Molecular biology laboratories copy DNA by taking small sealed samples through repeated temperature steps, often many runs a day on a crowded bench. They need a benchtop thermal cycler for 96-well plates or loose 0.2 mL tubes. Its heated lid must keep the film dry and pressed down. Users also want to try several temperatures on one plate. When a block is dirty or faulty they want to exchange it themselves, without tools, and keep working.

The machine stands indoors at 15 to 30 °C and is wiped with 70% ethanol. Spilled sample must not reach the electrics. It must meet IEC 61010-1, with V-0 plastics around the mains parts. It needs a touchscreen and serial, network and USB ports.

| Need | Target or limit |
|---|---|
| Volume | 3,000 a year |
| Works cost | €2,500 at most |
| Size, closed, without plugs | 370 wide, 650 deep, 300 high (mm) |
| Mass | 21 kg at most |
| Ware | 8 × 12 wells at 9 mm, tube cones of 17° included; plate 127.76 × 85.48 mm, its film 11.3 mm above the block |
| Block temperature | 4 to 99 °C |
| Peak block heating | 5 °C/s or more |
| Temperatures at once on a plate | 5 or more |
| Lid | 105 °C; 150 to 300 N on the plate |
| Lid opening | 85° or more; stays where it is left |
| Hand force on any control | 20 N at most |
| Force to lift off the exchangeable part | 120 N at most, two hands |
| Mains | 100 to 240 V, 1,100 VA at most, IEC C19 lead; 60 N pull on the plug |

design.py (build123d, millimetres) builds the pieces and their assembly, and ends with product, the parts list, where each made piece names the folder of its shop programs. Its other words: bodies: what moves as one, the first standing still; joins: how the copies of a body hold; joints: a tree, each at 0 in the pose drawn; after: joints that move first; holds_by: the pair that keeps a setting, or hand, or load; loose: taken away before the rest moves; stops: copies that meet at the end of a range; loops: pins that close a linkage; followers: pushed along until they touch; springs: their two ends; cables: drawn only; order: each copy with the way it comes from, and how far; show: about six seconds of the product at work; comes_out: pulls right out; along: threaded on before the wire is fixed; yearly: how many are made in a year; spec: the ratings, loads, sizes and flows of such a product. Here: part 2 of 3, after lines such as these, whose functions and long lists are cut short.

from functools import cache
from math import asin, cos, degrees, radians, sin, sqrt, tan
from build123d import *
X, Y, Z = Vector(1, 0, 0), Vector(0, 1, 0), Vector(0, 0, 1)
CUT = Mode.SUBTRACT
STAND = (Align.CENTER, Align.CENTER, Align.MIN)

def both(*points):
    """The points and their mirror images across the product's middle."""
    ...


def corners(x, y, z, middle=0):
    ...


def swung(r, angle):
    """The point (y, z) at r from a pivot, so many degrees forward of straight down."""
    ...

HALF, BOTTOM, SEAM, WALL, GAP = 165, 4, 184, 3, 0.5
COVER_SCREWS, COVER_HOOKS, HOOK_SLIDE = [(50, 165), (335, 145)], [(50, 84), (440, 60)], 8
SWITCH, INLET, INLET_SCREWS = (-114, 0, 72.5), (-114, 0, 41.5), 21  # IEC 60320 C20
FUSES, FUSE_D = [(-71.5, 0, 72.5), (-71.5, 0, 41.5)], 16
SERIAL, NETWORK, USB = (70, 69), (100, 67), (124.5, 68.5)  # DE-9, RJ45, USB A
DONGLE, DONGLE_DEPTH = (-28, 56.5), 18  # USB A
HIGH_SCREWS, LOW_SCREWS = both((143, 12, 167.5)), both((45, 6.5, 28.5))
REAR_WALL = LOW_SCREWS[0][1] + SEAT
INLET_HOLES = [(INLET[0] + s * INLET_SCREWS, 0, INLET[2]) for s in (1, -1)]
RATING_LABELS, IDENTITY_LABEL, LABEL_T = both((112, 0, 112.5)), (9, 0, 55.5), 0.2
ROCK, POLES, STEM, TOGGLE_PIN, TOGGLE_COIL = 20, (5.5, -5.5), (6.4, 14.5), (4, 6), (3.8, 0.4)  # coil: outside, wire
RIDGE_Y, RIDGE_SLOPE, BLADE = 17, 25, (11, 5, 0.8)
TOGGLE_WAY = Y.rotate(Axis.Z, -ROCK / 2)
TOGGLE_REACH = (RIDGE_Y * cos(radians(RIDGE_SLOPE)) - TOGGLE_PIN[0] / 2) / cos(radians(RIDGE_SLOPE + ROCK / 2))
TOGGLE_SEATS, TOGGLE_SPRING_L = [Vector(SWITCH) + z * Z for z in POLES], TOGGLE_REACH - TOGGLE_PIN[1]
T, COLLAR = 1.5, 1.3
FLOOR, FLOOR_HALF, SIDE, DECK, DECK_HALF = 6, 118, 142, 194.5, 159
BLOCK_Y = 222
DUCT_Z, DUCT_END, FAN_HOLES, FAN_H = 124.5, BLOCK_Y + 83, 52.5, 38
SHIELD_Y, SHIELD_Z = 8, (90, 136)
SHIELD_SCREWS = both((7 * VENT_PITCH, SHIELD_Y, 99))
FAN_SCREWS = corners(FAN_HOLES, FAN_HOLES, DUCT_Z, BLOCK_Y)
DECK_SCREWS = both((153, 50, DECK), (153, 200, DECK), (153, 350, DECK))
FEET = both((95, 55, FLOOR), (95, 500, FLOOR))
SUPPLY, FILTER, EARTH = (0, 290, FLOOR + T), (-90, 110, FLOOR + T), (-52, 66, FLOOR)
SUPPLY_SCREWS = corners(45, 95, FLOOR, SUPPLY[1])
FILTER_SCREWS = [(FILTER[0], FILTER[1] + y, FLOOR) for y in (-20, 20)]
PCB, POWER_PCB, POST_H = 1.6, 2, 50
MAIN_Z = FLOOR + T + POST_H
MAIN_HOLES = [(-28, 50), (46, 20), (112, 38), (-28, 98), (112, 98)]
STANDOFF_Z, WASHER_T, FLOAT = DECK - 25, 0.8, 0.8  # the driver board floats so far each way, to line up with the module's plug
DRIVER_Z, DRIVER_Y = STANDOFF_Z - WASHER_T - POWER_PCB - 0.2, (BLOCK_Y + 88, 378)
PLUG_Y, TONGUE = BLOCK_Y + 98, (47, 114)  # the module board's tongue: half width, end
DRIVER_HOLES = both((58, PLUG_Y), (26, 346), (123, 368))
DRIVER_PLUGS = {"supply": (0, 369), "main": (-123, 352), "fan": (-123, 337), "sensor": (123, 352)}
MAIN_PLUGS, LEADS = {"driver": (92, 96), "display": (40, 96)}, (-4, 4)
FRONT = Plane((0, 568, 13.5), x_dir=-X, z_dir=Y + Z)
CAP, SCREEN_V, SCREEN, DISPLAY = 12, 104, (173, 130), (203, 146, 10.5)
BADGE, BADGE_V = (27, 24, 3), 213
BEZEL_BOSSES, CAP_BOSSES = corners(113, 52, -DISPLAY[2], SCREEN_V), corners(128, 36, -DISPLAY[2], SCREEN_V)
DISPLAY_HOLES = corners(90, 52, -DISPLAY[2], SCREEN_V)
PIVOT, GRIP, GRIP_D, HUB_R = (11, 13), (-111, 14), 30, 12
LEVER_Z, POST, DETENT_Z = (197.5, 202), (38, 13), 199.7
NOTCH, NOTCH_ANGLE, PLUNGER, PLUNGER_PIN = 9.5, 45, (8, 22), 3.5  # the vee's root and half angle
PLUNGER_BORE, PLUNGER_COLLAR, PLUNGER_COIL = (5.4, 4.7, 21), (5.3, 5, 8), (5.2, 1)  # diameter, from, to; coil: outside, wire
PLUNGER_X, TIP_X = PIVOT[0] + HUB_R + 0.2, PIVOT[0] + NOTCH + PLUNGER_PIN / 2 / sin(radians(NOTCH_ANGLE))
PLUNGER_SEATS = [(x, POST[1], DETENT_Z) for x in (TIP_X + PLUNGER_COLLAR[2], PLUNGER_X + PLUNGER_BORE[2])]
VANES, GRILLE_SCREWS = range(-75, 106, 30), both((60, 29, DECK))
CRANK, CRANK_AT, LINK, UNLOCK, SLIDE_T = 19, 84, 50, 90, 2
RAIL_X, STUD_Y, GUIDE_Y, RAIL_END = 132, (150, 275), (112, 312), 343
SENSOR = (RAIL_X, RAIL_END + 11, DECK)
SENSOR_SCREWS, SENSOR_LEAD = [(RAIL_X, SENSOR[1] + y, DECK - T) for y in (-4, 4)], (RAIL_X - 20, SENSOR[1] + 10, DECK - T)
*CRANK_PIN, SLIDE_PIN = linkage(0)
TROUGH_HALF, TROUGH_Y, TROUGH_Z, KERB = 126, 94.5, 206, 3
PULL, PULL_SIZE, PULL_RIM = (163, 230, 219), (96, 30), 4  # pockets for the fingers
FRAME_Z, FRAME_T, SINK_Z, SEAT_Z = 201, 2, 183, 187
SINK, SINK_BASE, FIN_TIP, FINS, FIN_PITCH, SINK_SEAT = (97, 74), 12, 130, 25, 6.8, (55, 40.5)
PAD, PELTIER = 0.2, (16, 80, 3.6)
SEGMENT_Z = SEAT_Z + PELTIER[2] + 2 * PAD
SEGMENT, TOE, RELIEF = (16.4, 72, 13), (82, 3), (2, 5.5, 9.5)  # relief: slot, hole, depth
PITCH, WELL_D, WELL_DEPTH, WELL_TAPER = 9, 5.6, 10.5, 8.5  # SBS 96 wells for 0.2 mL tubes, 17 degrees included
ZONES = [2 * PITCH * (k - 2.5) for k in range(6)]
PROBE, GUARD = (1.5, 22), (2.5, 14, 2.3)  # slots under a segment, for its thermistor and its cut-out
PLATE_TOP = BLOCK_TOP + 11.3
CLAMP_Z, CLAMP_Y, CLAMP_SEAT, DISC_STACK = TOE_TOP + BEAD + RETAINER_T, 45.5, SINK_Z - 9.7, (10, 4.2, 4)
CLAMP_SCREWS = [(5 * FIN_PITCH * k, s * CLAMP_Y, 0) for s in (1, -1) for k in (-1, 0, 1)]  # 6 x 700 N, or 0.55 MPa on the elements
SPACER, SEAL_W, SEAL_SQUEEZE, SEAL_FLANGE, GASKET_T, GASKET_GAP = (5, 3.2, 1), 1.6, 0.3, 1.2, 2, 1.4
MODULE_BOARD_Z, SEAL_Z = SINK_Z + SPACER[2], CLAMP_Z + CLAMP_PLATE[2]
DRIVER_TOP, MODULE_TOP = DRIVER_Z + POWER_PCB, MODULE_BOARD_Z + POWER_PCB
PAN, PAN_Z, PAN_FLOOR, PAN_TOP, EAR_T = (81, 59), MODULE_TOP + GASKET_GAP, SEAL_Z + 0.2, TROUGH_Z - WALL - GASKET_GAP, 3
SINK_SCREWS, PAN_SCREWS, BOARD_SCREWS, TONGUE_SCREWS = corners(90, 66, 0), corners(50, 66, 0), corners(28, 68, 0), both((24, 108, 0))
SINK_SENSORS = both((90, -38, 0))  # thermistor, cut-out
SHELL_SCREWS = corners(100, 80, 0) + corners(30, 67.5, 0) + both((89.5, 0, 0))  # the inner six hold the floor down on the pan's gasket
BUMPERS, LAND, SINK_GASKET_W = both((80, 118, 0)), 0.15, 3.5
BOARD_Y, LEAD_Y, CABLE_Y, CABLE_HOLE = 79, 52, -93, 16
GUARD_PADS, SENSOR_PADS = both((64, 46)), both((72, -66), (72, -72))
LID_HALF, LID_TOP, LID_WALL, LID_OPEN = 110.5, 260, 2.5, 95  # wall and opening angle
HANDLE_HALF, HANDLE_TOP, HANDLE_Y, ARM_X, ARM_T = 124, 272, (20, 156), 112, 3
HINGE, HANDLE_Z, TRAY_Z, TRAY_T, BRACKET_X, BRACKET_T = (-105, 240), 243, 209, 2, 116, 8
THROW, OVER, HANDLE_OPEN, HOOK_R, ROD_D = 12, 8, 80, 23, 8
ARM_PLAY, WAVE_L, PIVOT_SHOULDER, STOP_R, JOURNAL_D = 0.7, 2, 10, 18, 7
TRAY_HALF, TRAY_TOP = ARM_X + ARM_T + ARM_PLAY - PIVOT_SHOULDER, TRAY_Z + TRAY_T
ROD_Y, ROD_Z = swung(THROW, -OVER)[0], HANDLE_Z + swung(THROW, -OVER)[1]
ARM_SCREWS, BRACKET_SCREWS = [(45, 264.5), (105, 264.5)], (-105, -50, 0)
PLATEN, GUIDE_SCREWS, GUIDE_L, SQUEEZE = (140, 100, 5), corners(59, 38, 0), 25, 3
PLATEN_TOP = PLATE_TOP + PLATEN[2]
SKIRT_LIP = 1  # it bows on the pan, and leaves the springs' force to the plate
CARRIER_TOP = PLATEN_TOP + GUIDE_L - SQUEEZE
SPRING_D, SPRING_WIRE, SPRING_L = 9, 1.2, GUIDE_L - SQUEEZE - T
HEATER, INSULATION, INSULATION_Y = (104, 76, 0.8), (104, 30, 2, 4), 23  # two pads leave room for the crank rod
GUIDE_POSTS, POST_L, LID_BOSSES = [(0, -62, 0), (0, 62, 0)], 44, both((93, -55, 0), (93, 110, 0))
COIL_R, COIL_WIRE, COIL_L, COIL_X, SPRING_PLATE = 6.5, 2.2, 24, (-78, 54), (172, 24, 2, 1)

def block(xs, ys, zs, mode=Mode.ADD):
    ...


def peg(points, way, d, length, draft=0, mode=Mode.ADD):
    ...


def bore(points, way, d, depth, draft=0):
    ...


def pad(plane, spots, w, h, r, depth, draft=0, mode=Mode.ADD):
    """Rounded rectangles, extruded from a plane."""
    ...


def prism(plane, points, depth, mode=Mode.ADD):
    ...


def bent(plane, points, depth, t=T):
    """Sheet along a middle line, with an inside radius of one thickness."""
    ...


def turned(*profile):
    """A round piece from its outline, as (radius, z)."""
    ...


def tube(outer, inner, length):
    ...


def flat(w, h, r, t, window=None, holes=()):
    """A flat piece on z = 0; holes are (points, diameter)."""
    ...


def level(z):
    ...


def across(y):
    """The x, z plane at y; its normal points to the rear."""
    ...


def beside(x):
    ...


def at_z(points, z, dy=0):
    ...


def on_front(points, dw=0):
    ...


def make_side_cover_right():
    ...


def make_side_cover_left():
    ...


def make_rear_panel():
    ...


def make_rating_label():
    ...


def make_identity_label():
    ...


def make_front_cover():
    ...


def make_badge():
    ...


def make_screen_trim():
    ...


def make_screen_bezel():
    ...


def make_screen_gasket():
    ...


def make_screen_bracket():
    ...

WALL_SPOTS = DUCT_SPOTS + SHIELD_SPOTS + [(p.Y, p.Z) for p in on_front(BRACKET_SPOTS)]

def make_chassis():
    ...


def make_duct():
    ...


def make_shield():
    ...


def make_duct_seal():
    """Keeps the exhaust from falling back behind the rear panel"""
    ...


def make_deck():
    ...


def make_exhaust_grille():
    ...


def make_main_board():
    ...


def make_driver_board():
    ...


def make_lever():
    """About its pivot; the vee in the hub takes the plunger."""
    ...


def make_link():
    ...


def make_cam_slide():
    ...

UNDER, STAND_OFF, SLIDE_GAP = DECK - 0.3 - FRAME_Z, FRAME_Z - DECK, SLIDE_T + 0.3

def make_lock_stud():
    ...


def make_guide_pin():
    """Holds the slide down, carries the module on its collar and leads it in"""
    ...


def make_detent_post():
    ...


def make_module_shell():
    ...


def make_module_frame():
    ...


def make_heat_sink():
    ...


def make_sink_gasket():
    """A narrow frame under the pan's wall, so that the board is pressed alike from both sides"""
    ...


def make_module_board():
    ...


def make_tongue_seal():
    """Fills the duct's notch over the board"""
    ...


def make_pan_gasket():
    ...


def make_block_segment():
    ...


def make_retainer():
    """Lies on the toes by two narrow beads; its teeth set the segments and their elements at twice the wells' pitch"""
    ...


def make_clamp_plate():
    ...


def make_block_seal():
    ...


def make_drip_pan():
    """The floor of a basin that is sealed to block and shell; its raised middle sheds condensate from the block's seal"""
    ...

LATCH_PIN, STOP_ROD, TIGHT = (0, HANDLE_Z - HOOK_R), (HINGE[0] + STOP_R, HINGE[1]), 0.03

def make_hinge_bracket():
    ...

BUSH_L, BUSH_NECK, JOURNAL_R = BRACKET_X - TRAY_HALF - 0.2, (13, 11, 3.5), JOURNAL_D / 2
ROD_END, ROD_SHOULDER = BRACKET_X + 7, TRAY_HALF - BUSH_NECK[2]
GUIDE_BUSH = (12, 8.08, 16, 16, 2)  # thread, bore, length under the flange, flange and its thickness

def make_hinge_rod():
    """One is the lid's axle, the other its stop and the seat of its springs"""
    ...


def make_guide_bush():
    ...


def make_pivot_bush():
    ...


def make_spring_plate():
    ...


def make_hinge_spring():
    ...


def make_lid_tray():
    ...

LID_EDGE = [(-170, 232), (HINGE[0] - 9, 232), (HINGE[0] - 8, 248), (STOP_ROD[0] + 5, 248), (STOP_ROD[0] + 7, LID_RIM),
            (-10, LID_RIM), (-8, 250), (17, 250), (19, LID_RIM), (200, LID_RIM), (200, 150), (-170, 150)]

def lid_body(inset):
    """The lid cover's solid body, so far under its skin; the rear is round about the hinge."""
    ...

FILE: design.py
def make_lid_cover():
    foot, length = TRAY_TOP, LID_TOP - LID_WALL - TRAY_TOP
    with BuildPart() as part:
        add(lid_body(0))
        add(lid_body(LID_WALL), mode=CUT)
        prism(beside(-HALF), LID_EDGE, 2 * HALF, CUT)
        peg(at_z(LID_BOSSES, foot + length), -Z, 10.4, length, 0.5)
        bore(at_z(LID_BOSSES, foot), Z, 4.9, length, 0.5)
        bore(at_z(LID_BOSSES, foot), Z, 4.95, 7)
    return part.part


RIB_Y, RIB_Z = (34, 118), LID_TOP + 0.5


def handle_casting():
    under = Plane((0, 0, HANDLE_TOP - WALL), x_dir=-X, z_dir=-Z)
    with BuildPart() as part:
        pad(level(HANDLE_TOP - WALL), [(0, sum(HANDLE_Y) / 2)], 2 * HANDLE_HALF, HANDLE_Y[1] - HANDLE_Y[0], 5, WALL)
        fillet(part.faces().sort_by(Axis.Z)[-1].edges(), 1.5)
        for y, half, low in ((HANDLE_Y[0] + 4, 107.5, LID_TOP + 1), (100, 100, LID_TOP), (HANDLE_Y[1] - 4, 107.5, LID_TOP + 4)):
            pad(under, [(0, y)], 2 * half, 3, 1, under.origin.Z - low, 2.5)  # the middle rib lands on the cover
        pad(under, both((ARM_X - 2.25, sum(RIB_Y) / 2)), 5.5, RIB_Y[1] - RIB_Y[0], 0, under.origin.Z - RIB_Z, 2)  # for the arms
        underside = max(part.faces().filter_by(Plane.XY), key=lambda face: len(face.inner_wires()))
        fillet([edge for root in underside.inner_wires() for edge in root.edges()], 0.8)
    return part.part


def make_handle():
    with BuildPart() as part:
        add(handle_casting())
        for s in (1, -1):
            block((s * ARM_X, s * HANDLE_HALF), (RIB_Y[0] - 1, RIB_Y[1] + 1), (RIB_Z, HANDLE_TOP - WALL), CUT)
            bore([(s * ARM_X, *p) for p in ARM_SCREWS], -s * X, 4, 6)
    return part.part


def make_handle_arm():
    """Flat, about the pivot."""
    top, low = HANDLE_TOP - WALL - HANDLE_Z - 0.2, 14
    with BuildPart() as part:
        with BuildSketch() as sketch:
            Polygon(swung(HOOK_R + 9, 14), swung(HOOK_R + 11, 42), (38, low), (RIB_Y[1], low), (RIB_Y[1], top), (6, top), (-12, 6), (0, -15), align=None)
            fillet(sketch.vertices().sort_by(Axis.X)[2:], 3)
            Circle(18)
            SlotArc(Edge.make_circle(HOOK_R + 6.5, Plane.XY, -152, -68), 7)
            SlotArc(Edge.make_circle(HOOK_R, Plane.XY, -170, -87), 6.1, mode=CUT)
        extrude(amount=ARM_T)
        bore([(0, 0, 0)], Z, 6.2, ARM_T)
        bore([(y, z - HANDLE_Z, 0) for y, z in ARM_SCREWS + [(ROD_Y, ROD_Z)]], Z, 4.2, ARM_T)
    return part.part


def tapped_rod(d, length, ends):
    with BuildPart() as part:
        peg([(0, 0, 0)], Z, d, length)
        for z, way in ((0, Z), (length, -Z))[:ends]:
            bore([(0, 0, z)], way, 4, 9)
            bore([(0, 0, z)], way, 3.3, 11)
    return part.part


def make_crank_rod():
    return tapped_rod(ROD_D, 2 * ARM_X, 2)


def make_guide_post():
    return tapped_rod(ROD_D, POST_L, 1)


def make_carrier():
    x, z = 84, CARRIER_TOP - T / 2
    with BuildPart() as part:
        bent(across(74), [(-x, ROD_Z - 10), (-x, z), (x, z), (x, ROD_Z - 10)], 148)
        with BuildSketch(Plane.YZ), Locations((5, ROD_Z)):
            SlotCenterToCenter(THROW + 4, ROD_D + 0.2)
        extrude(amount=HALF, both=True, mode=CUT)
        bore(at_z(GUIDE_SCREWS, CARRIER_TOP), -Z, 5.3, T)
        bore(at_z(GUIDE_POSTS, CARRIER_TOP), -Z, GUIDE_BUSH[0] + 0.8, T)  # the bushes are tightened on their posts
        bore([(0, -45, CARRIER_TOP)], -Z, 14, T)
    return part.part


def make_platen():
    return flat(*PLATEN[:2], 4, PLATEN[2], holes=[(GUIDE_SCREWS, 4)])


def make_platen_skirt():
    (w, h, t), drop = PLATEN, PLATE_TOP - PAN_TOP + 0.4  # it presses on the drip pan
    with BuildPart() as part:
        pad(level(-drop), [(0, 0)], w + 4, h + 4, 6, t + drop + 2)
        pad(level(-drop), [(0, 0)], w + 4 - 2 * SKIRT_LIP, h + 4 - 2 * SKIRT_LIP, 6 - SKIRT_LIP, drop, mode=CUT)
        pad(Plane.XY, [(0, 0)], w, h, 4, t, mode=CUT)
        pad(level(t), [(0, 0)], w - 5, h - 5, 2, 2, mode=CUT)
    return part.part


def make_insulation():
    return flat(*INSULATION)


def make_platen_spring():
    return tube(SPRING_D, SPRING_D - 2 * SPRING_WIRE, SPRING_L)


# Bought parts
@cache
def screw(d, length, head=None, tip=0.12):
    """A cross-recessed pan head screw, or one with another head (diameter, height)."""
    w, h = head or {3: (5.6, 2.4), 4: (8, 3.1)}[d]
    end = (0.1 * d, 0.8 * d) if tip > 0.5 else (d / 2 - tip * d, tip * d)
    with BuildPart() as part:
        add(turned((0, -length), (end[0], -length), (d / 2, end[1] - length), (d / 2, 0), (w / 2, 0), (w / 2, 0.42 * h), (0.3 * w, h), (0, h)))
        for a, b in ((0.5 * w, 0.12 * w), (0.12 * w, 0.5 * w)):
            pad(level(0.45 * h), [(0, 0)], a, b, 0, h, mode=CUT)
    return part.part


def tapping(d, length):
    return screw(d, length, (1.9 * d, 0.83 * d), 0.8)


def button(length):
    return screw(4, length, (7.6, 2.2))


def hexagon(flats, length, d, depth=None):
    with BuildPart() as part:
        with BuildSketch():
            RegularPolygon(flats / 2, 6, major_radius=False)
        extrude(amount=length)
        bore([(0, 0, 0)], Z, d, depth or length)
        bore([(0, 0, length)], -Z, d, depth or length)
    return part.part


def shoulder_screw(d, length, thread):
    """Low head, M4; the origin is on the face that it is screwed against."""
    with BuildPart() as part:
        add(turned((0, -thread), (2, -thread), (2, 0), (d / 2, 0), (d / 2, length), (5, length), (5, length + 3), (0, length + 3)))
        add(Pos(0, 0, length + 1) * Solid.extrude(Face(Wire.make_polygon([swung(1.7, 60 * k) for k in range(6)])), 2 * Z), mode=CUT)
    return part.part


def dowel(length):
    return turned((0, 0), (2.4, 0), (3, 0.6), (3, length - 0.6), (2.4, length), (0, length))


def grommet(hole, panel, cable):
    """On z = 0, the panel's lower face."""
    inner, groove, lip, top = cable / 2, hole / 2, hole / 2 + 1.5, panel + 1.5
    return turned((inner, -1.5), (lip, -1.5), (lip, 0), (groove, 0), (groove, panel), (lip, panel), (lip, top), (inner, top))


def foot(d, h):
    return turned((0, 0), (d / 2, 0), (0.42 * d, -h), (0, -h))


def make_cover_stud():
    """A shouldered screw for plastics; the origin is on the boss."""
    return turned((0, -11), (0.4, -11), (1.75, -8.2), (1.75, 0), (2.25, 0), (2.25, T + 0.2), (4, T + 0.2), (4, T + 2.2), (0, T + 2.2))


def make_plunger_body():
    (d, length), (hole, start, end), mouth = PLUNGER, PLUNGER_BORE, PLUNGER_PIN / 2 + 0.05
    return turned((mouth, 0), (d / 2, 0), (d / 2, length), (0, length), (0, end), (hole / 2, end), (hole / 2, start), (mouth, start))


def round_pin(d, length):
    """About the centre of its round tip."""
    with BuildPart() as part:
        Sphere(d / 2)
        peg([(0, 0, 0)], Z, d, length)
    return part.part


def make_plunger_pin():
    d, start, end = PLUNGER_COLLAR
    with BuildPart() as part:
        add(round_pin(PLUNGER_PIN, start))
        peg([(0, 0, start)], Z, d, end - start)
    return part.part


def coil(outer, wire, length):
    return tube(outer, outer - 2 * wire, length)


def make_pocket_pull():
    """On the floor of its rebate, opening toward +x."""
    w, h = PULL_SIZE
    with BuildPart() as part:
        pad(Plane.YZ, [(0, 0)], w + 2 * PULL_RIM, h + 2 * PULL_RIM, 6 + PULL_RIM, 1)
        pad(beside(-15.5), [(0, 0)], w, h, 6, 15.5)
        pad(beside(-4.75), [(0, 0)], w + 1.2, 8, 0, 3)  # snap wings
        pad(beside(-14), [(0, 0)], w - 3, h - 3, 4.5, 15, mode=CUT)
    return part.part


def make_friction_bush():
    """The housing of a torque insert; its flats key it in the lid tray."""
    with BuildPart() as part:
        with BuildSketch():
            SlotOverall(*BUSH_NECK[:2])
        extrude(amount=-BUSH_NECK[2])
        peg([(0, 0, 0)], Z, 15, BUSH_L)
        bore([(0, 0, BUSH_L)], -Z, 9.05, BUSH_L + BUSH_NECK[2])
    return part.part


def lug(w, length, h):
    """A sensor with a metal tab, about its screw."""
    with BuildPart() as part:
        block((-w / 2, w / 2), (-length, 3.5), (0, 1))
        block((-w / 2, w / 2), (-length, -4), (0, h))
        bore([(0, 0, 0)], Z, 3.4, 1)
    return part.part


def tabs(spots, y):
    """Blade terminals on the back of a panel part."""
    pad(across(y + 8), spots, 0.8, 6.3, 0, 8)


def make_inlet():
    with BuildPart() as part:
        pad(across(WALL), [(0, 0)], 36, 28, 2.5, 4.5)
        pad(across(REAR_WALL), [(0, 0)], 52, 31, 5, REAR_WALL - WALL)
        pad(across(22), [(0, 0)], 32.5, 24.5, 2.5, 22)
        pad(across(17), [(0, 0)], 29.5, 21.5, 3, 19, mode=CUT)
        pad(across(17), [(-6.5, 4), (6.5, 4), (0, -4)], 5, 2, 0, 13)
        bore(both((INLET_SCREWS, WALL, 0)), Y, 3.4, REAR_WALL - WALL)
        tabs([(-10, 5), (10, 5), (0, -7)], 22)
    return part.part


def ridge(half, y):
    return [(x, y + abs(x) * tan(radians(RIDGE_SLOPE))) for x in (-half, 0, half)]


def make_switch_body():
    well, half, floor = STEM[1] * TOGGLE_WAY.X + STEM[0] / 2 * TOGGLE_WAY.Y, 9.2, 20.5
    with BuildPart() as part:
        pad(across(0), [(0, 0)], 32, 26, 1.5, 2.5)
        pad(across(22), [(0, 0)], 30, 22, 1.5, 22)
        pad(across(WALL + 3), [(0, 0)], 31.2, 8, 0, 3)  # snap wings
        pad(across(5), [(0, 0)], 23.4, 2 * half, 0, 8, mode=CUT)
        block((-well, well), (5, floor), (-half, half), CUT)  # its walls stop the rocker's stem
        prism(level(-half), [*ridge(1, RIDGE_Y + BLADE[2]), (1, floor), (-1, floor)], 2 * half)  # carries the blades
        bore([(0, 0, -10.5)], Z, 2.5, 21)  # for the rocker's pivot pins
        tabs([(x, z) for x in (-8, 8) for z in POLES], 22)
    return part.part


def make_rocker():
    with BuildPart() as part:
        prism(level(-9), [(-11, -3), (0, -3.5), (10, -7), (11, -1), (0, 5), (-11, 2)], 18)
        pad(Plane((0, 0, 0), x_dir=Z, z_dir=TOGGLE_WAY), [(0, 0)], 18, STEM[0], 0, STEM[1])  # stem and pivot pins
        peg([(0, 0, -10.3)], Z, 2.4, 20.6)
        bore([(0, 0, z) for z in POLES], TOGGLE_WAY, TOGGLE_PIN[0] + 0.1, STEM[1])
    return part.part


def make_contact_blade():
    length, w, t = BLADE
    with BuildPart() as part:
        prism(level(-w / 2), ridge(length / 2, RIDGE_Y) + ridge(length / 2, RIDGE_Y + t)[::-1], w)
    return part.part


def make_fuse_holder():
    with BuildPart() as part:
        add(turned((5, 2.5), (11.75, 2.5), (11.75, 0), (8, 0), (8, -14), (6.5, -14), (6.5, -38), (0, -38), (0, -30), (5, -30)))
        pad(level(-46), [(-4, 0), (4, 0)], 0.8, 6.3, 0, 8)
        pad(level(-2.5), [(0, FUSE_D / 2)], 2.5, 2.6, 0, 2.5)  # key
    return part.part


def make_fuse_cap():
    return turned((0, 7), (9.5, 7), (10.75, 5.5), (10.75, 2.5), (4.9, 2.5), (4.9, -8), (2.5, -8), (2.5, -28), (0, -28))


def make_serial_port():
    """DE-9 plug; the origin is on the board, in the panel's outer face."""
    z = SERIAL[1] - MAIN_Z - PCB
    with BuildPart() as part:
        block((-15.4, 15.4), (WALL + 0.5, 17), (0, z + 6.3))
        pad(across(WALL + 0.5), [(0, z)], 17.8, 9.2, 2.8, 6)
        pad(across(WALL), [(0, z)], 16.8, 8.2, 2.3, 6, mode=CUT)
        peg([(2.77 * (k - n / 2), WALL, z + dz) for n, dz in ((4, -1.4), (3, 1.4)) for k in range(n + 1)], -Y, 1, 5)
        peg(both((12.5, WALL + 0.5, z)), -Y, 5.5, 5)
        bore(both((12.5, WALL + 0.5, z)), -Y, 2.8, 5)
    return part.part


def socket(w, h, depth, mouths, tongues=()):
    """A shielded socket on a board; mouths and tongues are (z, width, height)."""
    with BuildPart() as part:
        block((-w / 2, w / 2), (0, depth), (0, h))
        for mode, features in ((CUT, mouths), (Mode.ADD, tongues)):
            for z, a, b in features:
                pad(across(9), [(0, z)], a, b, 0, 9 if mode == CUT else 8, mode=mode)
    return part.part


def make_fan():
    with BuildPart() as part:
        pad(Plane.XY, [(0, 0)], 120, 120, 6, FAN_H)
        bore([(0, 0, 0)], Z, 116, FAN_H)
        bore(corners(FAN_HOLES, FAN_HOLES, 0), Z, 4.5, FAN_H)
        peg([(0, 0, 2)], Z, 50, FAN_H - 2)
        pad(level(FAN_H - 3), [(0, 0)], 118, 5, 0, 3)
        with PolarLocations(39, 7), Locations((0, 0, 17)):
            Box(32, 30, 1.5, rotation=(40, 0, 0))
    return part.part


def unit(w, length, h, holes, d, depth, terminals=()):
    """A boxed unit on z = 0, with tapped holes below and terminals (x, y, z) at its ends."""
    with BuildPart() as part:
        pad(Plane.XY, [(0, 0)], w, length, 1, h)
        bore(holes, Z, d, depth)
        for x, y, z in terminals:
            block((x - 3, x + 3), (y, y * 0.8), (z - 1, z + 1))
    return part.part


def about(points, origin):
    return [(p[0] - origin[0], p[1] - origin[1], 0) for p in points]


MAINS_IN = [(x, -133, 25) for x in (-50, -38, -26)]
DC_OUT = [(x, 133, 25) for x in (45, 20)]
FILTER_TABS = [(x, y, 20) for y in (-38, 38) for x in (-14, 0, 14)]


CONTACTS, LEAD_POSTS, SOCKET = [(2.54 * i, 1.27 * j) for i in range(-12, 13) for j in (-1, 1)], both((37, 0)), (82, 7, 11.5)


def make_module_socket():
    w, depth, h = SOCKET
    with BuildPart() as part:
        add(flat(w, depth, 0.5, h))
        bore(at_z(LEAD_POSTS, 1), Z, 4.2, h)
        chamfer(part.faces().sort_by(Axis.Z)[-1].edges(), 0.45)
        pad(level(h - 7), CONTACTS, 0.64, 0.64, 0, 7, mode=CUT)
    return part.part


def make_module_plug():
    """Its two pointed posts enter first, then the shroud, then the pins."""
    w, depth, _ = SOCKET
    with BuildPart() as part:
        add(flat(w + 5, depth + 5, 1, 10))
        Box(w + 0.4, depth + 0.4, 7, align=STAND, mode=CUT)
        chamfer(part.faces().sort_by(Axis.Z)[0].inner_wires()[0].edges(), 1)
        pad(level(1), CONTACTS, 0.64, 0.64, 0, 6)
        with Locations(*LEAD_POSTS):
            add(turned((0, -4), (0.7, -4), (2, -1), (2, 7), (0, 7)))
    return part.part


def make_pcr_plate():
    """Half-skirted and sealed, 127.76 x 85.48, with its top at z = 0."""
    well = turned((0, -21), (1.33, -21), (2.975, -10), (2.975, -1), (0, -1))
    with BuildPart() as part:
        pad(level(-7), [(0, 0)], 127.76, 85.48, 3, 7)
        pad(level(-7), [(0, 0)], 125.4, 83.1, 2, 5.5, mode=CUT)
        with GridLocations(PITCH, PITCH, 12, 8):
            add(well)
    return part.part


def put(piece, points, way=Z):
    return [Plane(p, z_dir=way).location * piece for p in points]


def in_module(piece, points, z, way=Z):
    return put(piece, at_z(points, z, BLOCK_Y), way)


def each_side(piece, x, spots, out=1, dy=0):
    """Copies at +x, then at -x, with their axes pointing outward (or inward)."""
    return [copy for s in (1, -1) for copy in put(piece, [(s * x, y + dy, z) for y, z in spots], out * s * X)]


if __name__ == "__main__":
    BLOCK = Pos(0, BLOCK_Y)
    MAIN_TOP, SLIDE_TOP, FRAME_TOP = MAIN_Z + PCB, DECK + SLIDE_T, FRAME_Z + FRAME_T
    STUDS, GUIDES = both(*[(RAIL_X, y) for y in STUD_Y]), both(*[(RAIL_X, y) for y in GUIDE_Y])
    SEGMENTS = [(x, 0) for x in ZONES]
    link_way = Vector(PIVOT[0], SLIDE_PIN) - Vector(*CRANK_PIN)
    label, nut, arm = make_rating_label(), hexagon(7, 3.2, 4), make_handle_arm()
    link_screw, bracket, hinge_spring = shoulder_screw(6, SLIDE_GAP, 4), make_hinge_bracket(), make_hinge_spring()
    EARTHS = [(*EARTH[:2], FLOOR + T + 4 * k) for k in range(2)]
    HUB = tube(9, JOURNAL_D - TIGHT, BUSH_L + BUSH_NECK[2])
    thermistor = flat(PROBE[0] - 0.1, PROBE[1], 0.5, PROBE[0] - 0.1)
    assembly = Compound(children=[
        Pos() * make_chassis(),  # Chassis-1
        *put(foot(20, FLOOR), FEET),  # Foot
        Pos(EARTH) * turned((0, 0), (2, 0), (2, 15.5), (1.55, 16), (0, 16)),  # Earth stud-1
        *put(tube(9, 4.3, WASHER_T), EARTHS),  # Earth washer
        *put(Pos(0, 0, WASHER_T) * nut, EARTHS),  # Earth nut
        Pos(SUPPLY) * unit(127, 250, 41, about(SUPPLY_SCREWS, SUPPLY), 4, 6, MAINS_IN + DC_OUT),  # Power supply-1
        Pos(FILTER) * unit(46, 60, 30, about(FILTER_SCREWS, FILTER), 4, 6, FILTER_TABS),  # Mains filter-1
        *put(screw(4, 6), SUPPLY_SCREWS + FILTER_SCREWS, -Z),  # Floor screw
        *put(hexagon(5.5, POST_H, 3, 8), at_z(MAIN_HOLES, FLOOR + T)),  # Board post
        *put(screw(3, 6), at_z(MAIN_HOLES, FLOOR), -Z),  # Post screw
        Pos(0, 0, MAIN_Z) * make_main_board(),  # Main board-1
        *put(screw(3, 6), at_z(MAIN_HOLES, MAIN_TOP)),  # Main board screw
        Pos(SERIAL[0], 0, MAIN_TOP) * make_serial_port(),  # Serial port-1
        Pos(NETWORK[0], 1, MAIN_TOP) * socket(16, 15.5, 21, [(7.5, 11.8, 7), (3, 6, 3)]),  # Network port-1
        Pos(USB[0], 1, MAIN_TOP) * socket(15.5, 19.5, 17, [(10, 12.5, 5.1)], [(11, 11, 1.8)]),  # USB port-1
        Pos(DONGLE[0], DONGLE_DEPTH + 1, MAIN_TOP) * socket(6.5, 13.5, 19, [(6.75, 5.1, 12.5)], [(6.75, 1.8, 11)]),  # Dongle port-1
        Pos() * make_duct(),  # Duct-1
        Pos(0, BLOCK_Y, DUCT_Z - FAN_H) * make_fan(),  # Fan-1
        *put(button(45), at_z(FAN_SCREWS, DUCT_Z + T)),  # Fan screw
        *put(hexagon(7, 5, 4), at_z(FAN_SCREWS, DUCT_Z - FAN_H), -Z),  # Fan nut
        Pos() * make_shield(),  # Shield-1
        *put(screw(3, 5), SHIELD_SCREWS, -Y),  # Shield screw
        Pos(0, SHIELD_Y, SHIELD_Z[1] - 3.5) * Rot(90, 0, 0) * make_duct_seal(),  # Duct seal-1
        *each_side(screw(4, 6), SIDE, WALL_SPOTS),  # Wall screw
        FRONT.location * make_front_cover(),  # Front cover-1
        FRONT.location * make_screen_trim(),  # Screen trim-1
        FRONT.location * make_screen_bezel(),  # Screen bezel-1
        FRONT.location * Pos(0, SCREEN_V) * make_screen_gasket(),  # Screen gasket-1
        FRONT.location * Pos(0, BADGE_V, -0.5) * make_badge(),  # Badge-1
        FRONT.location * Pos(0, SCREEN_V, -DISPLAY[2]) * unit(*DISPLAY, about(DISPLAY_HOLES, (0, SCREEN_V)), 3, 6),  # Display-1
        FRONT.location * make_screen_bracket(),  # Screen bracket-1
        *put(screw(3, 6), on_front(DISPLAY_HOLES, -T), -FRONT.z_dir),  # Display screw
        *put(tapping(2.9, 9.5), on_front(BEZEL_BOSSES + CAP_BOSSES, -T), -FRONT.z_dir),  # Bezel screw
        Pos() * make_side_cover_right(),  # Side cover right-1
        Pos() * make_side_cover_left(),  # Side cover left-1
        *each_side(tapping(3.5, 13), SIDE - T, COVER_SCREWS, -1),  # Cover screw
        *each_side(make_cover_stud(), SIDE, COVER_HOOKS, -1),  # Cover stud
        Pos() * make_deck(),  # Deck-1
        *put(screw(4, 6), DECK_SCREWS),  # Deck screw
        *put(tube(7.1, 4, DECK - STANDOFF_Z), at_z(DRIVER_HOLES, DECK), -Z),  # Deck standoff
        *put(tube(9, 4.3, WASHER_T), at_z(DRIVER_HOLES, STANDOFF_Z), -Z),  # Driver washer
        Pos(0, 0, DRIVER_Z) * make_driver_board(),  # Driver board-1
        Pos(0, PLUG_Y, DRIVER_TOP) * make_module_socket(),  # Module socket-1
        *put(shoulder_screw(5, POWER_PCB + 0.2, 6), at_z(DRIVER_HOLES, STANDOFF_Z - WASHER_T), -Z),  # Driver screw
        Pos() * make_exhaust_grille(),  # Exhaust grille-1
        *put(tapping(2.9, 9.5), GRILLE_SCREWS),  # Grille screw
        Pos(SENSOR) * unit(12, 20, 5.5, about(SENSOR_SCREWS, SENSOR), 3, 4.5),  # Lock sensor-1
        *put(screw(3, 5), SENSOR_SCREWS, -Z),  # Sensor screw
        Pos(SENSOR_LEAD) * grommet(10, T, 6),  # Deck grommet-1
        Pos(0, 0, DECK) * make_cam_slide(),  # Cam slide-1
        *put(turned((2, -0.9), (2.7, -0.9), (2.7, 0), (3.95, 0), (3.95, 2), (2, 2)), [(PIVOT[0], SLIDE_PIN, DECK)], -Z),  # Slide nut
        *put(make_guide_pin(), at_z(GUIDES, DECK), -Z),  # Guide pin
        *put(nut, at_z(GUIDES, DECK - T), -Z),  # Pin nut
        Plane((*CRANK_PIN, SLIDE_TOP), x_dir=link_way, z_dir=Z).location * make_link(),  # Link-1
        Pos(PIVOT[0], SLIDE_PIN, SLIDE_TOP) * link_screw,  # Link screw-1
        Pos(*PIVOT) * make_lever(),  # Lever-1
        Pos(*PIVOT, DECK) * shoulder_screw(6, 8, 4),  # Lever screw-1
        Pos(*POST, DECK) * Rot(180, 0, 0) * make_detent_post(),  # Detent post-1
        Pos(*POST, DECK - T - 3.2) * nut,  # Post nut-1
        *put(make_plunger_body(), [(PLUNGER_X, POST[1], DETENT_Z)], X),  # Plunger body
        *put(make_plunger_pin(), [(TIP_X, POST[1], DETENT_Z)], X),  # Plunger pin
        *put(coil(*PLUNGER_COIL, PLUNGER_SEATS[1][0] - PLUNGER_SEATS[0][0]), PLUNGER_SEATS[:1], X),  # Plunger spring
        Pos() * make_rear_panel(),  # Rear panel-1
        *put(screw(4, 8), HIGH_SCREWS + LOW_SCREWS, -Y),  # Panel screw
        Pos(INLET) * make_inlet(),  # Mains inlet-1
        *put(screw(3, 12), INLET_HOLES, -Y),  # Inlet screw
        Pos(SWITCH) * make_switch_body(),  # Mains switch-1
        Pos(SWITCH) * make_rocker(),  # Rocker-1
        *put(coil(*TOGGLE_COIL, TOGGLE_SPRING_L), TOGGLE_SEATS, TOGGLE_WAY),  # Rocker spring
        *put(round_pin(*TOGGLE_PIN), [p + TOGGLE_REACH * TOGGLE_WAY for p in TOGGLE_SEATS], -TOGGLE_WAY),  # Rocker plunger
        *[Pos(p) * make_contact_blade() for p in TOGGLE_SEATS],  # Contact blade
        *[Pos(p) * Rot(90, 0, 0) * make_fuse_holder() for p in FUSES],  # Fuse holder
        *put(hexagon(20, 4, FUSE_D), [(x, WALL, z) for x, _, z in FUSES], Y),  # Fuse nut
        *put(make_fuse_cap(), FUSES, -Y),  # Fuse cap
        *[Pos(p) * Rot(90, 0, 0) * label for p in RATING_LABELS],  # Rating label
        Pos(IDENTITY_LABEL) * Rot(90, 0, 0) * make_identity_label(),  # Identity label-1
        BLOCK * make_module_frame(),  # Module frame-1
        *put(make_lock_stud(), at_z(STUDS, FRAME_Z)),  # Lock stud
        *put(nut, at_z(STUDS, FRAME_TOP)),  # Stud nut
        *in_module(tube(7.1, 4, 20), SINK_SCREWS, FRAME_TOP, -Z),  # Sink standoff
        *in_module(tube(4.2, 3, 16), TONGUE_SCREWS, FRAME_TOP, -Z),  # Tongue standoff
        BLOCK * make_heat_sink(),  # Heat sink-1
        *in_module(screw(4, 20), SINK_SCREWS, SINK_Z - SINK_BASE, -Z),  # Sink screw
        BLOCK * Pos(SINK_SENSORS[0]) * Pos(0, 0, SINK_Z) * lug(7, 13, 3.5),  # Sink thermistor-1
        BLOCK * Pos(SINK_SENSORS[1]) * Pos(0, 0, SINK_Z) * lug(10, 16, 4.5),  # Sink cut-out-1
        *in_module(screw(3, 6), SINK_SENSORS, SINK_Z + 1),  # Lug screw
        BLOCK * Pos(0, 0, SINK_Z) * make_sink_gasket(),  # Sink gasket-1
        *in_module(tube(*SPACER), BOARD_SCREWS, SINK_Z),  # Board spacer
        *in_module(tube(*SPACER), TONGUE_SCREWS, MODULE_TOP),  # Tongue spacer
        BLOCK * Pos(0, 0, MODULE_BOARD_Z) * make_module_board(),  # Module board-1
        Pos(0, PLUG_Y, MODULE_BOARD_Z - 10) * make_module_plug(),  # Module plug-1
        Pos(0, BLOCK_Y - BOARD_Y, MODULE_TOP) * socket(9.6, 7.4, 9.9, [(3.7, 6.2, 5.8)]),  # Lid socket-1
        Pos(0, DUCT_END + T / 2, MODULE_TOP) * make_tongue_seal(),  # Tongue seal-1
        *in_module(screw(3, 8), BOARD_SCREWS, MODULE_TOP),  # Module board screw
        *in_module(screw(3, 8), TONGUE_SCREWS, MODULE_BOARD_Z, -Z),  # Tongue screw

        *[Pos(x, BLOCK_Y, z) * flat(*PELTIER[:2], 0, PAD) for z in (SEAT_Z, SEGMENT_Z - PAD) for x in ZONES],  # Graphite pad
        *[Pos(x, BLOCK_Y, SEAT_Z + PAD) * flat(*PELTIER[:2], 0, PELTIER[2]) for x in ZONES],  # Peltier element
        *[Pos(x, BLOCK_Y, SEGMENT_Z) * segment for segment in [make_block_segment()] for x in ZONES],  # Block segment
        *[Pos(x, BLOCK_Y + (PROBE[1] - TOE[0]) / 2, SEGMENT_Z + 0.1) * thermistor for x in ZONES],  # Zone thermistor
        *[Pos(x, BLOCK_Y + TOE[0] / 2 - GUARD[1] + 4, SEGMENT_Z + 0.1) * flat(GUARD[0] - 0.1, 8, 0.5, GUARD[2] - 0.1) for x in ZONES],  # Zone cut-out
        BLOCK * make_retainer(),  # Retainer-1
        BLOCK * Pos(0, 0, CLAMP_Z) * make_clamp_plate(),  # Clamp plate-1
        *in_module(tube(*DISC_STACK), CLAMP_SCREWS, CLAMP_SEAT, -Z),  # Disc springs
        *in_module(screw(4, 30), CLAMP_SCREWS, CLAMP_SEAT - DISC_STACK[2], -Z),  # Clamp screw
        BLOCK * Pos(0, 0, SEAL_Z) * make_block_seal(),  # Block seal-1
        *[BLOCK * Pos(0, 0, z) * make_pan_gasket() for z in (MODULE_TOP, PAN_TOP)],  # Pan gasket
        BLOCK * make_drip_pan(),  # Drip pan-1
        *in_module(screw(3, 12), PAN_SCREWS, PAN_Z + EAR_T),  # Pan screw
        Pos() * make_module_shell(),  # Module shell-1
        *[Pos(p) * Rot(0, 0, turn) * make_pocket_pull() for p, turn in zip(both(PULL), (0, 180))],  # Pocket pull
        Pos(0, BLOCK_Y + CABLE_Y, TROUGH_Z) * grommet(CABLE_HOLE, KERB, 5),  # Shell grommet-1
        *in_module(screw(3, 6), SHELL_SCREWS, TROUGH_Z),  # Shell screw
        *in_module(foot(10, TRAY_Z - TROUGH_Z), BUMPERS, TROUGH_Z, -Z),  # Lid bumper
        *[Pos(s * (BRACKET_X + BRACKET_T / 2), BLOCK_Y) * bracket for s in (1, -1)],  # Hinge bracket
        *in_module(screw(4, 10), both(*[(BRACKET_X + BRACKET_T / 2, y) for y in BRACKET_SCREWS]), FRAME_Z, -Z),  # Bracket screw
        *each_side(dowel(12), ARM_X - 0.8, [LATCH_PIN], dy=BLOCK_Y),  # Latch pin
        *put(make_hinge_rod(), [(0, BLOCK_Y + y, z) for y, z in (HINGE, STOP_ROD)], X),  # Hinge rod
        *[BLOCK * Pos(x, *HINGE) * hinge_spring for x in COIL_X],  # Hinge spring
        *put(tube(15, ROD_D, 1), [(x + dx, BLOCK_Y + HINGE[0], HINGE[1]) for x in COIL_X for dx in (-2.5, COIL_L + 1.5)], X),  # Spring retainer
        *[Plane((s * TRAY_HALF, BLOCK_Y + HINGE[0], HINGE[1]), x_dir=Z, z_dir=s * X).location * make_friction_bush() for s in (1, -1)],  # Friction bush
        *each_side(HUB, ROD_SHOULDER, [HINGE], dy=BLOCK_Y),  # Friction hub
        BLOCK * make_lid_tray(),  # Lid tray-1
        *in_module(make_guide_post(), GUIDE_POSTS, TRAY_TOP),  # Guide post
        BLOCK * make_lid_cover(),  # Lid cover-1
        BLOCK * Pos(0, HINGE[0] + 33, LID_TOP - LID_WALL - SPRING_PLATE[3]) * make_spring_plate(),  # Spring plate-1
        *in_module(tube(5, 4, -6), LID_BOSSES, TRAY_TOP, -Z),  # Lid insert
        *in_module(button(8), GUIDE_POSTS + LID_BOSSES, TRAY_Z, -Z),  # Tray screw
        *each_side(make_pivot_bush(), TRAY_HALF, [(BLOCK_Y, HANDLE_Z)]),  # Pivot bush
        *each_side(tube(12, 6.4, WAVE_L), ARM_X - WAVE_L, [(BLOCK_Y, HANDLE_Z)]),  # Wave washer
        *each_side(shoulder_screw(6, PIVOT_SHOULDER, 4), TRAY_HALF, [(BLOCK_Y, HANDLE_Z)]),  # Pivot screw
        BLOCK * make_handle(),  # Handle-1
        *[Plane((x, BLOCK_Y, HANDLE_Z), x_dir=Y, z_dir=X).location * arm for x in (ARM_X, -ARM_X - ARM_T)],  # Handle arm
        *put(make_crank_rod(), [(-ARM_X, BLOCK_Y + ROD_Y, ROD_Z)], X),  # Crank rod
        *each_side(button(8), ARM_X + ARM_T, ARM_SCREWS + [(ROD_Y, ROD_Z)], dy=BLOCK_Y),  # Arm screw
        BLOCK * make_carrier(),  # Carrier-1
        *in_module(make_guide_bush(), GUIDE_POSTS, CARRIER_TOP),  # Guide bush
        *in_module(hexagon(18, 6, GUIDE_BUSH[0]), GUIDE_POSTS, CARRIER_TOP - T - 6),  # Bush nut
        BLOCK * Pos(0, 0, PLATE_TOP) * make_platen(),  # Platen-1
        BLOCK * Pos(0, 0, PLATE_TOP) * make_platen_skirt(),  # Platen skirt-1
        BLOCK * Pos(0, 0, PLATEN_TOP) * flat(*HEATER[:2], 2, HEATER[2]),  # Lid heater-1
        *in_module(make_insulation(), [(0, -INSULATION_Y), (0, INSULATION_Y)], PLATEN_TOP + HEATER[2]),  # Insulation
        BLOCK * Pos(-20, -43, PLATEN_TOP) * flat(20, 8, 1, 4),  # Thermal cut-out-1
        BLOCK * Pos(20, -43, PLATEN_TOP) * flat(10, 4, 1, 2),  # Lid thermistor-1
        *in_module(make_platen_spring(), GUIDE_SCREWS, PLATEN_TOP),  # Platen spring
        *in_module(shoulder_screw(5, GUIDE_L, 4.5), GUIDE_SCREWS, PLATEN_TOP),  # Platen screw
        BLOCK * Pos(0, 0, PLATE_TOP) * make_pcr_plate(),  # PCR plate-1
    ])


# The product
def made(material, finish, *names):
    return {name: {"folder": name.lower().replace(" ", "_"), "material": material, "finish": finish} for name in names}


def standard(size, *names):
    return {name: {"bought": size} for name in names}


def bought(name, finish, material, grams, *threads):
    return {"bought": name, "finish": finish, "material": material, "grams": grams, "threads": list(threads)}


def thread(male, d, start, end, pitch=None):
    return {"male": male, "d": d, "pitch": pitch or {3: 0.5, 4: 0.7}[d], "from": list(start), "to": list(end)}


def tapped(points, d, depth, way=Z):
    return [thread(False, d, p, Vector(p) + way * depth) for p in points]


def shouldered(size, grams, length):
    return bought(f"low-head shoulder screw {size} M4, hardened, with locking patch", "nickel", "alloy steel 42CrMo4", grams, thread(True, 4, (0, 0, 0), (0, 0, -length)))


def n(name, count=1, first=1):
    """The names of a piece's copies."""
    return [f"{name}-{k}" for k in range(first, first + count)]


def one(*names):
    return [f"{name}-1" for name in names]


def step(copies, way=None, travel=30):
    copies = one(copies) if isinstance(copies, str) and copies[0] != "@" else [copies] if isinstance(copies, str) else copies
    return {"put": copies, **({"from": list(way), "travel": travel} if way else {})}


def sides(name, count=1, travel=30, first=1, out=1):
    """Two steps: the copies at +x, then those at -x."""
    return [step(n(name, count, first), out * X, travel), step(n(name, count, first + count), -out * X, travel)]


def group(name, *steps):
    return {"group": name, "steps": list(steps)}


def wire(colour, d, *stops, body="base"):
    """A cable through (point, direction) or (point, direction, body)."""
    return {"d": d, "finish": colour + " rubber", "through": [[s[2] if s[2:] else body, list(s[0]), list(s[1])] for s in stops]}


def plus(origin, offset):
    return tuple(a + b for a, b in zip(origin, offset))


def cables():
    inlet = [plus(INLET, p) for p in ((-10, 30, 5), (10, 30, 5), (0, 30, -7))]
    stud = plus(EARTH, (0, 0, T + 0.4))  # the inlet's earth lies under a nut of its own
    filters = [plus(FILTER, p) for p in FILTER_TABS]
    out = []
    for k, (colour, z) in enumerate((("brown", 5.5), ("blue", -5.5))):  # each pole: inlet, fuse, switch, filter, supply
        out += [wire(colour, 2.5, (inlet[k], Y), ((-96, 60 - 6 * k, 56 - 8 * k), X), (plus(FUSES[k], (-4, 46, 0)), -Y)),
                wire(colour, 2.5, (plus(FUSES[k], (4, 46, 0)), Y), ((-88, 66, 80 - 14 * k), -X), (plus(SWITCH, (8, 30, z)), -Y)),
                wire(colour, 2.5, (plus(SWITCH, (-8, 30, z)), Y), (filters[k], Y)),
                wire(colour, 2.5, (filters[3 + k], Y), (plus(SUPPLY, MAINS_IN[k]), Y))]
    out += [wire("green", 2.5, (inlet[2], Y), (plus(stud, (-4.5, 0, 0)), X)),
            wire("green", 2.5, (plus(stud, (0, -4.5, 4)), Z - Y), (filters[2], Y)),
            wire("green", 2.5, (filters[5], Y), (plus(SUPPLY, MAINS_IN[2]), Y))]
    x, y = DRIVER_PLUGS["supply"]
    for colour, tab, dx in zip(("red", "black"), DC_OUT, (5, -5)):  # a loop of slack lets the deck be lifted and unplugged
        out.append(wire(colour, 5, (plus(SUPPLY, tab), Y), ((tab[0], 432, 62), Z - Y), ((dx + 30, 335, 85), Z - X), ((x + dx, y, DRIVER_Z), Z)))
    x, y = DRIVER_PLUGS["main"]
    out.append(wire("grey", 5, ((x, y, DRIVER_Z), -Z), ((x, 300, 72), -Y), ((0, 140, 76), X), ((*MAIN_PLUGS["driver"], MAIN_Z + PCB), -Z)))
    screen = on_front([(-30, SCREEN_V, -DISPLAY[2])])[0]
    out.append(wire("grey", 5, ((*MAIN_PLUGS["display"], MAIN_Z + PCB), Z), ((20, 160, 66), Y), ((20, 400, 66), Y), (screen, FRONT.z_dir)))
    x, y = DRIVER_PLUGS["fan"]
    for colour, dx in zip(("red", "black", "yellow"), (-2.5, 0, 2.5)):
        out.append(wire(colour, 1.5, ((x, y + dx, DRIVER_Z), -Z), ((-45 + dx, BLOCK_Y + 60, 105), -Y)))
    x, y = DRIVER_PLUGS["sensor"]
    for colour, dx in zip(("red", "black"), (-1.25, 1.25)):
        out.append(wire(colour, 1.2, (plus(SENSOR, (-6, 4 + dx, 3)), -X), (plus(SENSOR_LEAD, (dx, 0, 0)), -Z), ((x, y + dx, DRIVER_TOP), -Z)))
    for x in ZONES:
        for colour, dx in zip(("red", "black"), LEADS):
            out += [wire(colour, 1.2, ((x + dx, BLOCK_Y + PELTIER[1] / 2, SEAT_Z + 2), Y), ((x + dx, BLOCK_Y + LEAD_Y, MODULE_TOP), -Z), body="module"),
                    wire("white", 0.4, ((x + dx / 12, BLOCK_Y - TOE[0] / 2, SEGMENT_Z + 0.8), -Y), ((x + dx / 2, BLOCK_Y - LEAD_Y, MODULE_TOP), -Z), body="module")]
    last, first = at_z(GUARD_PADS, MODULE_TOP, BLOCK_Y)  # the zones' cut-outs lie in series between two pads
    ends = [(x + dx, BLOCK_Y + TOE[0] / 2 - GUARD[1] + 8, SEGMENT_Z + 0.8) for x in ZONES for dx in (-0.6, 0.6)]
    mouths = [plus(end, (0, GUARD[1] - 6, 0)) for end in ends]
    starts = [[(first, Z)], *[[(ends[k], Y), (mouths[k], Y)] for k in range(1, 12, 2)]]
    stops = [*[[(mouths[k], -Y), (ends[k], -Y)] for k in range(0, 12, 2)], [(last, -Z)]]
    out += [wire("yellow", 0.8, *a, *b, body="module") for a, b in zip(starts, stops)]
    for k, (x, y) in enumerate(SENSOR_PADS):
        u, v, _ = SINK_SENSORS[k % 2]
        out.append(wire("white", 1, ((u + k // 2 * 2 - 1, BLOCK_Y + v - (13, 16)[k % 2], SINK_Z + 2), Z - Y), ((x, BLOCK_Y + y, MODULE_TOP), -Z), body="module"))
    heater, cut_out = (BLOCK_Y - HEATER[1] / 2, PLATEN_TOP + 0.4), (BLOCK_Y - 43, PLATEN_TOP + 2)
    y, z = BLOCK_Y + HINGE[0], HINGE[1]
    for colour, dx, dz, end in (("red", -1, 1, (-30, *cut_out)), ("black", 1, 1, (0, *heater)), ("white", -1, -1, (15, *cut_out)), ("white", 1, -1, (25, *cut_out))):
        out.append(wire(colour, 1.5, ((dx, BLOCK_Y - BOARD_Y + 9, MODULE_TOP + 3.7 + dz), -Y, "module"), ((dx, BLOCK_Y + CABLE_Y + dz, TROUGH_Z), Z, "module"),
                        ((dx, y + 16 + dz, z - 18), Z, "module"), ((dx, y + 9 + dz, z), Z, "module"), ((dx + 8, y + 18, z + 9 - dz), Y, "lid"),
                        ((dx + 15, y + 29 - dz, z - 6), Y - Z, "lid"), ((dx + 15, BLOCK_Y - 52, z - 12 - dz), Y, "lid"), (end, Y - Z, "platen")))
    return out + [wire("red", 1.5, ((-10, *cut_out), X + Z), ((-5, *heater), -Z), body="platen")]


STEEL, BLACK_STEEL, STAINLESS, CREAM = "zinc steel", "blackened steel", "stainless steel", "#eeebdf plastic"
ALLOY, PLASTIC = "aluminium 6061-T6", "PC-ABS V0"
SPRING_PLUNGER = "spring plunger M8 x 22 with locking patch, stroke 2, 32 to 70 N; its spring 15 free, 19 N/mm"
ROCKER_SWITCH = "two-pole rocker switch 250 V 16 A, snap-in, 6 N; each spring 13 free, 0.66 N/mm"
pieces = {
    **made(PLASTIC, CREAM, "Rear panel", "Front cover"),
    **made(PLASTIC, "#e6e2cf plastic", "Side cover right", "Side cover left"),
    **made(PLASTIC, "#f0f0ee plastic", "Module shell", "Lid cover"),
    **made(PLASTIC, "#1c1f4a plastic", "Screen trim"),
    **made(PLASTIC, "#55554f plastic", "Screen bezel"),
    **made(PLASTIC, "#303234 plastic", "Exhaust grille"),
    **made("PPS-GF40", "#e3d9c6 plastic", "Drip pan", "Retainer"),
    **made("PET", "#b4bac4 plastic", "Rating label", "Identity label"),
    **made("PC", "clear", "Badge"),
    **made("galvanised steel DX51D", STEEL, "Chassis", "Shield", "Screen bracket", "Module frame", "Lid tray", "Carrier"),
    **made("steel DC01", BLACK_STEEL, "Duct", "Deck"),  # black-passivated zinc
    **made("stainless steel 304", STAINLESS, "Cam slide", "Link", "Handle arm", "Spring plate"),
    **made("structural steel S355", STEEL, "Clamp plate"),
    **made("phosphor bronze", "bronze", "Guide bush"),
    **made("stainless steel 303", STAINLESS, "Lock stud", "Guide pin", "Detent post", "Hinge rod", "Crank rod", "Guide post"),
    **made("aluminium A380", "#c4c6c8 paint", "Lever", "Handle"),
    **made("aluminium 6063-T6", "black anodised", "Heat sink"),
    **made(ALLOY, "nickel", "Block segment"),
    **made(ALLOY, "aluminium", "Hinge bracket", "Platen"),
    **made("acetal (POM)", "black plastic", "Pivot bush"),
    **made("silicone", "black rubber", "Block seal", "Platen skirt"),
    **made("felt", "#d8c070 plastic", "Insulation"),
    **made("foam", "black rubber", "Pan gasket", "Sink gasket", "Screen gasket", "Tongue seal"),
    **made("foam", "#b8bcc0 rubber", "Duct seal"),
    **made("spring steel", "steel", "Platen spring", "Hinge spring"),
    **made("FR4", "green plastic", "Main board", "Driver board", "Module board"),
    **standard("ISO7045 M3x5", "Sensor screw", "Shield screw"),
    **standard("ISO7045 M3x6", "Post screw", "Main board screw", "Display screw", "Lug screw", "Shell screw"),
    **standard("ISO7045 M3x8", "Module board screw", "Tongue screw"),
    **standard("ISO7045 M3x12", "Inlet screw", "Pan screw"),
    **standard("ISO7045 M4x6", "Floor screw", "Wall screw", "Deck screw"),
    **standard("ISO7045 M4x8", "Panel screw"),
    **standard("ISO7045 M4x10", "Bracket screw"),
    **standard("ISO7045 M4x20", "Sink screw"),
    **standard("ISO7045 M4x30", "Clamp screw"),  # tightened crosswise to 0.6 N m, with thread locker
    **standard("ISO7380 M4x8", "Tray screw", "Arm screw"),  # set with thread locker
    **standard("ISO7380 M4x45", "Fan screw"),
    **standard("ISO10511 M4", "Fan nut"),
    **standard("TAPPING 2.9x9.5", "Bezel screw", "Grille screw"),
    **standard("TAPPING 3.5x13", "Cover screw"),
    **standard("ISO4032 M4", "Earth nut", "Post nut", "Stud nut", "Pin nut"),
    **standard("ISO4035 M12x1", "Bush nut"),
    **standard("ISO7089 M4", "Driver washer"),
    **standard("ISO2338 6x12", "Latch pin"),
    **standard("STUD M4x16", "Earth stud"),
    **standard("CLINCH M4", "Slide nut"),
    **standard("STANDOFF M4x25", "Deck standoff"),
    **standard("STANDOFF M3x16", "Tongue standoff"),
    **standard("STANDOFF M4x20", "Sink standoff"),
    **standard("INSERT M4x6", "Lid insert"),
    **standard("FOOT 20x6", "Foot"),
    **standard("FOOT 10x3", "Lid bumper"),
    "Driver screw": shouldered("5 x 2.2", 3, 6),
    "Link screw": shouldered("6 x 2.3", 3, 4),
    "Lever screw": shouldered("6 x 8", 4, 4),
    "Pivot screw": shouldered("6 x 10", 4, 4),
    "Platen screw": shouldered("5 x 25", 6, 4.5),
    "Cover stud": bought("thread-forming shoulder screw for plastics 3.5 x 11, shoulder 4.5 x 1.7", STEEL, "steel", 1.6, thread(True, 3.5, (0, 0, 0), (0, 0, -11), -1.3)),
    "Wave washer": bought("multi-turn wave spring washer 12 x 6.4, 4.5 free, 60 N at 2", "steel", "stainless spring steel 301", 0.3),
    "Friction bush": bought("hollow torque hinge insert for a shaft of 7, 1.0 N m", BLACK_STEEL, "steel", 9),
    "Friction hub": bought("hollow torque hinge insert for a shaft of 7, 1.0 N m", BLACK_STEEL, "steel", 3),
    "Pocket pull": bought("snap-in pocket pull 104 x 38, 15 deep", "#f0f0ee plastic", "ABS", 14),
    "Spring retainer": bought("push-on retaining clip for a shaft of 8", BLACK_STEEL, "spring steel", 0.6),
    "Earth washer": bought("toothed lock washer DIN 6798 A, M4", STEEL, "spring steel", 0.2),
    "Disc springs": bought("stack of 6 disc springs 10 x 4.2 x 0.6, three pairs in series, 4.35 free, 700 N at 4", "steel", "spring steel", 1.8),
    **dict.fromkeys(("Board spacer", "Tongue spacer"), bought("nylon spacer 5 x 3.2 x 1", "white plastic", "PA6", 0.02)),
    "Deck grommet": bought("rubber grommet for a hole of 10 in a panel of 1.5", "black rubber", "EPDM", 0.5),
    "Shell grommet": bought("slit sealing grommet for a hole of 16 in a panel of 3, cable 5", "black rubber", "EPDM", 1.5),
    "Board post": bought("hexagon spacer M3 x 50", "brass", "brass C360", 10, *tapped([(0, 0, 0)], 3, 8), *tapped([(0, 0, POST_H)], 3, 8, -Z)),
    "Plunger body": bought(SPRING_PLUNGER, BLACK_STEEL, "steel", 5, thread(True, 8, (0, 0, 0), (0, 0, PLUNGER[1]), 1.25)),
    "Plunger pin": bought(SPRING_PLUNGER, BLACK_STEEL, "steel", 0.7),
    "Plunger spring": bought(SPRING_PLUNGER, "steel", "spring steel", 0.7),
    "Power supply": bought("enclosed power supply 100-240 V to 24 V 800 W", "aluminium", "aluminium", 1650, *tapped(about(SUPPLY_SCREWS, SUPPLY), 4, 6)),
    "Mains filter": bought("mains filter 250 V 16 A", STEEL, "steel", 150, *tapped(about(FILTER_SCREWS, FILTER), 4, 6)),
    "Mains inlet": bought("mains inlet IEC 60320 C20 250 V 16 A", "black plastic", "PA6", 25),
    "Mains switch": bought(ROCKER_SWITCH, "black plastic", "PA6", 13),
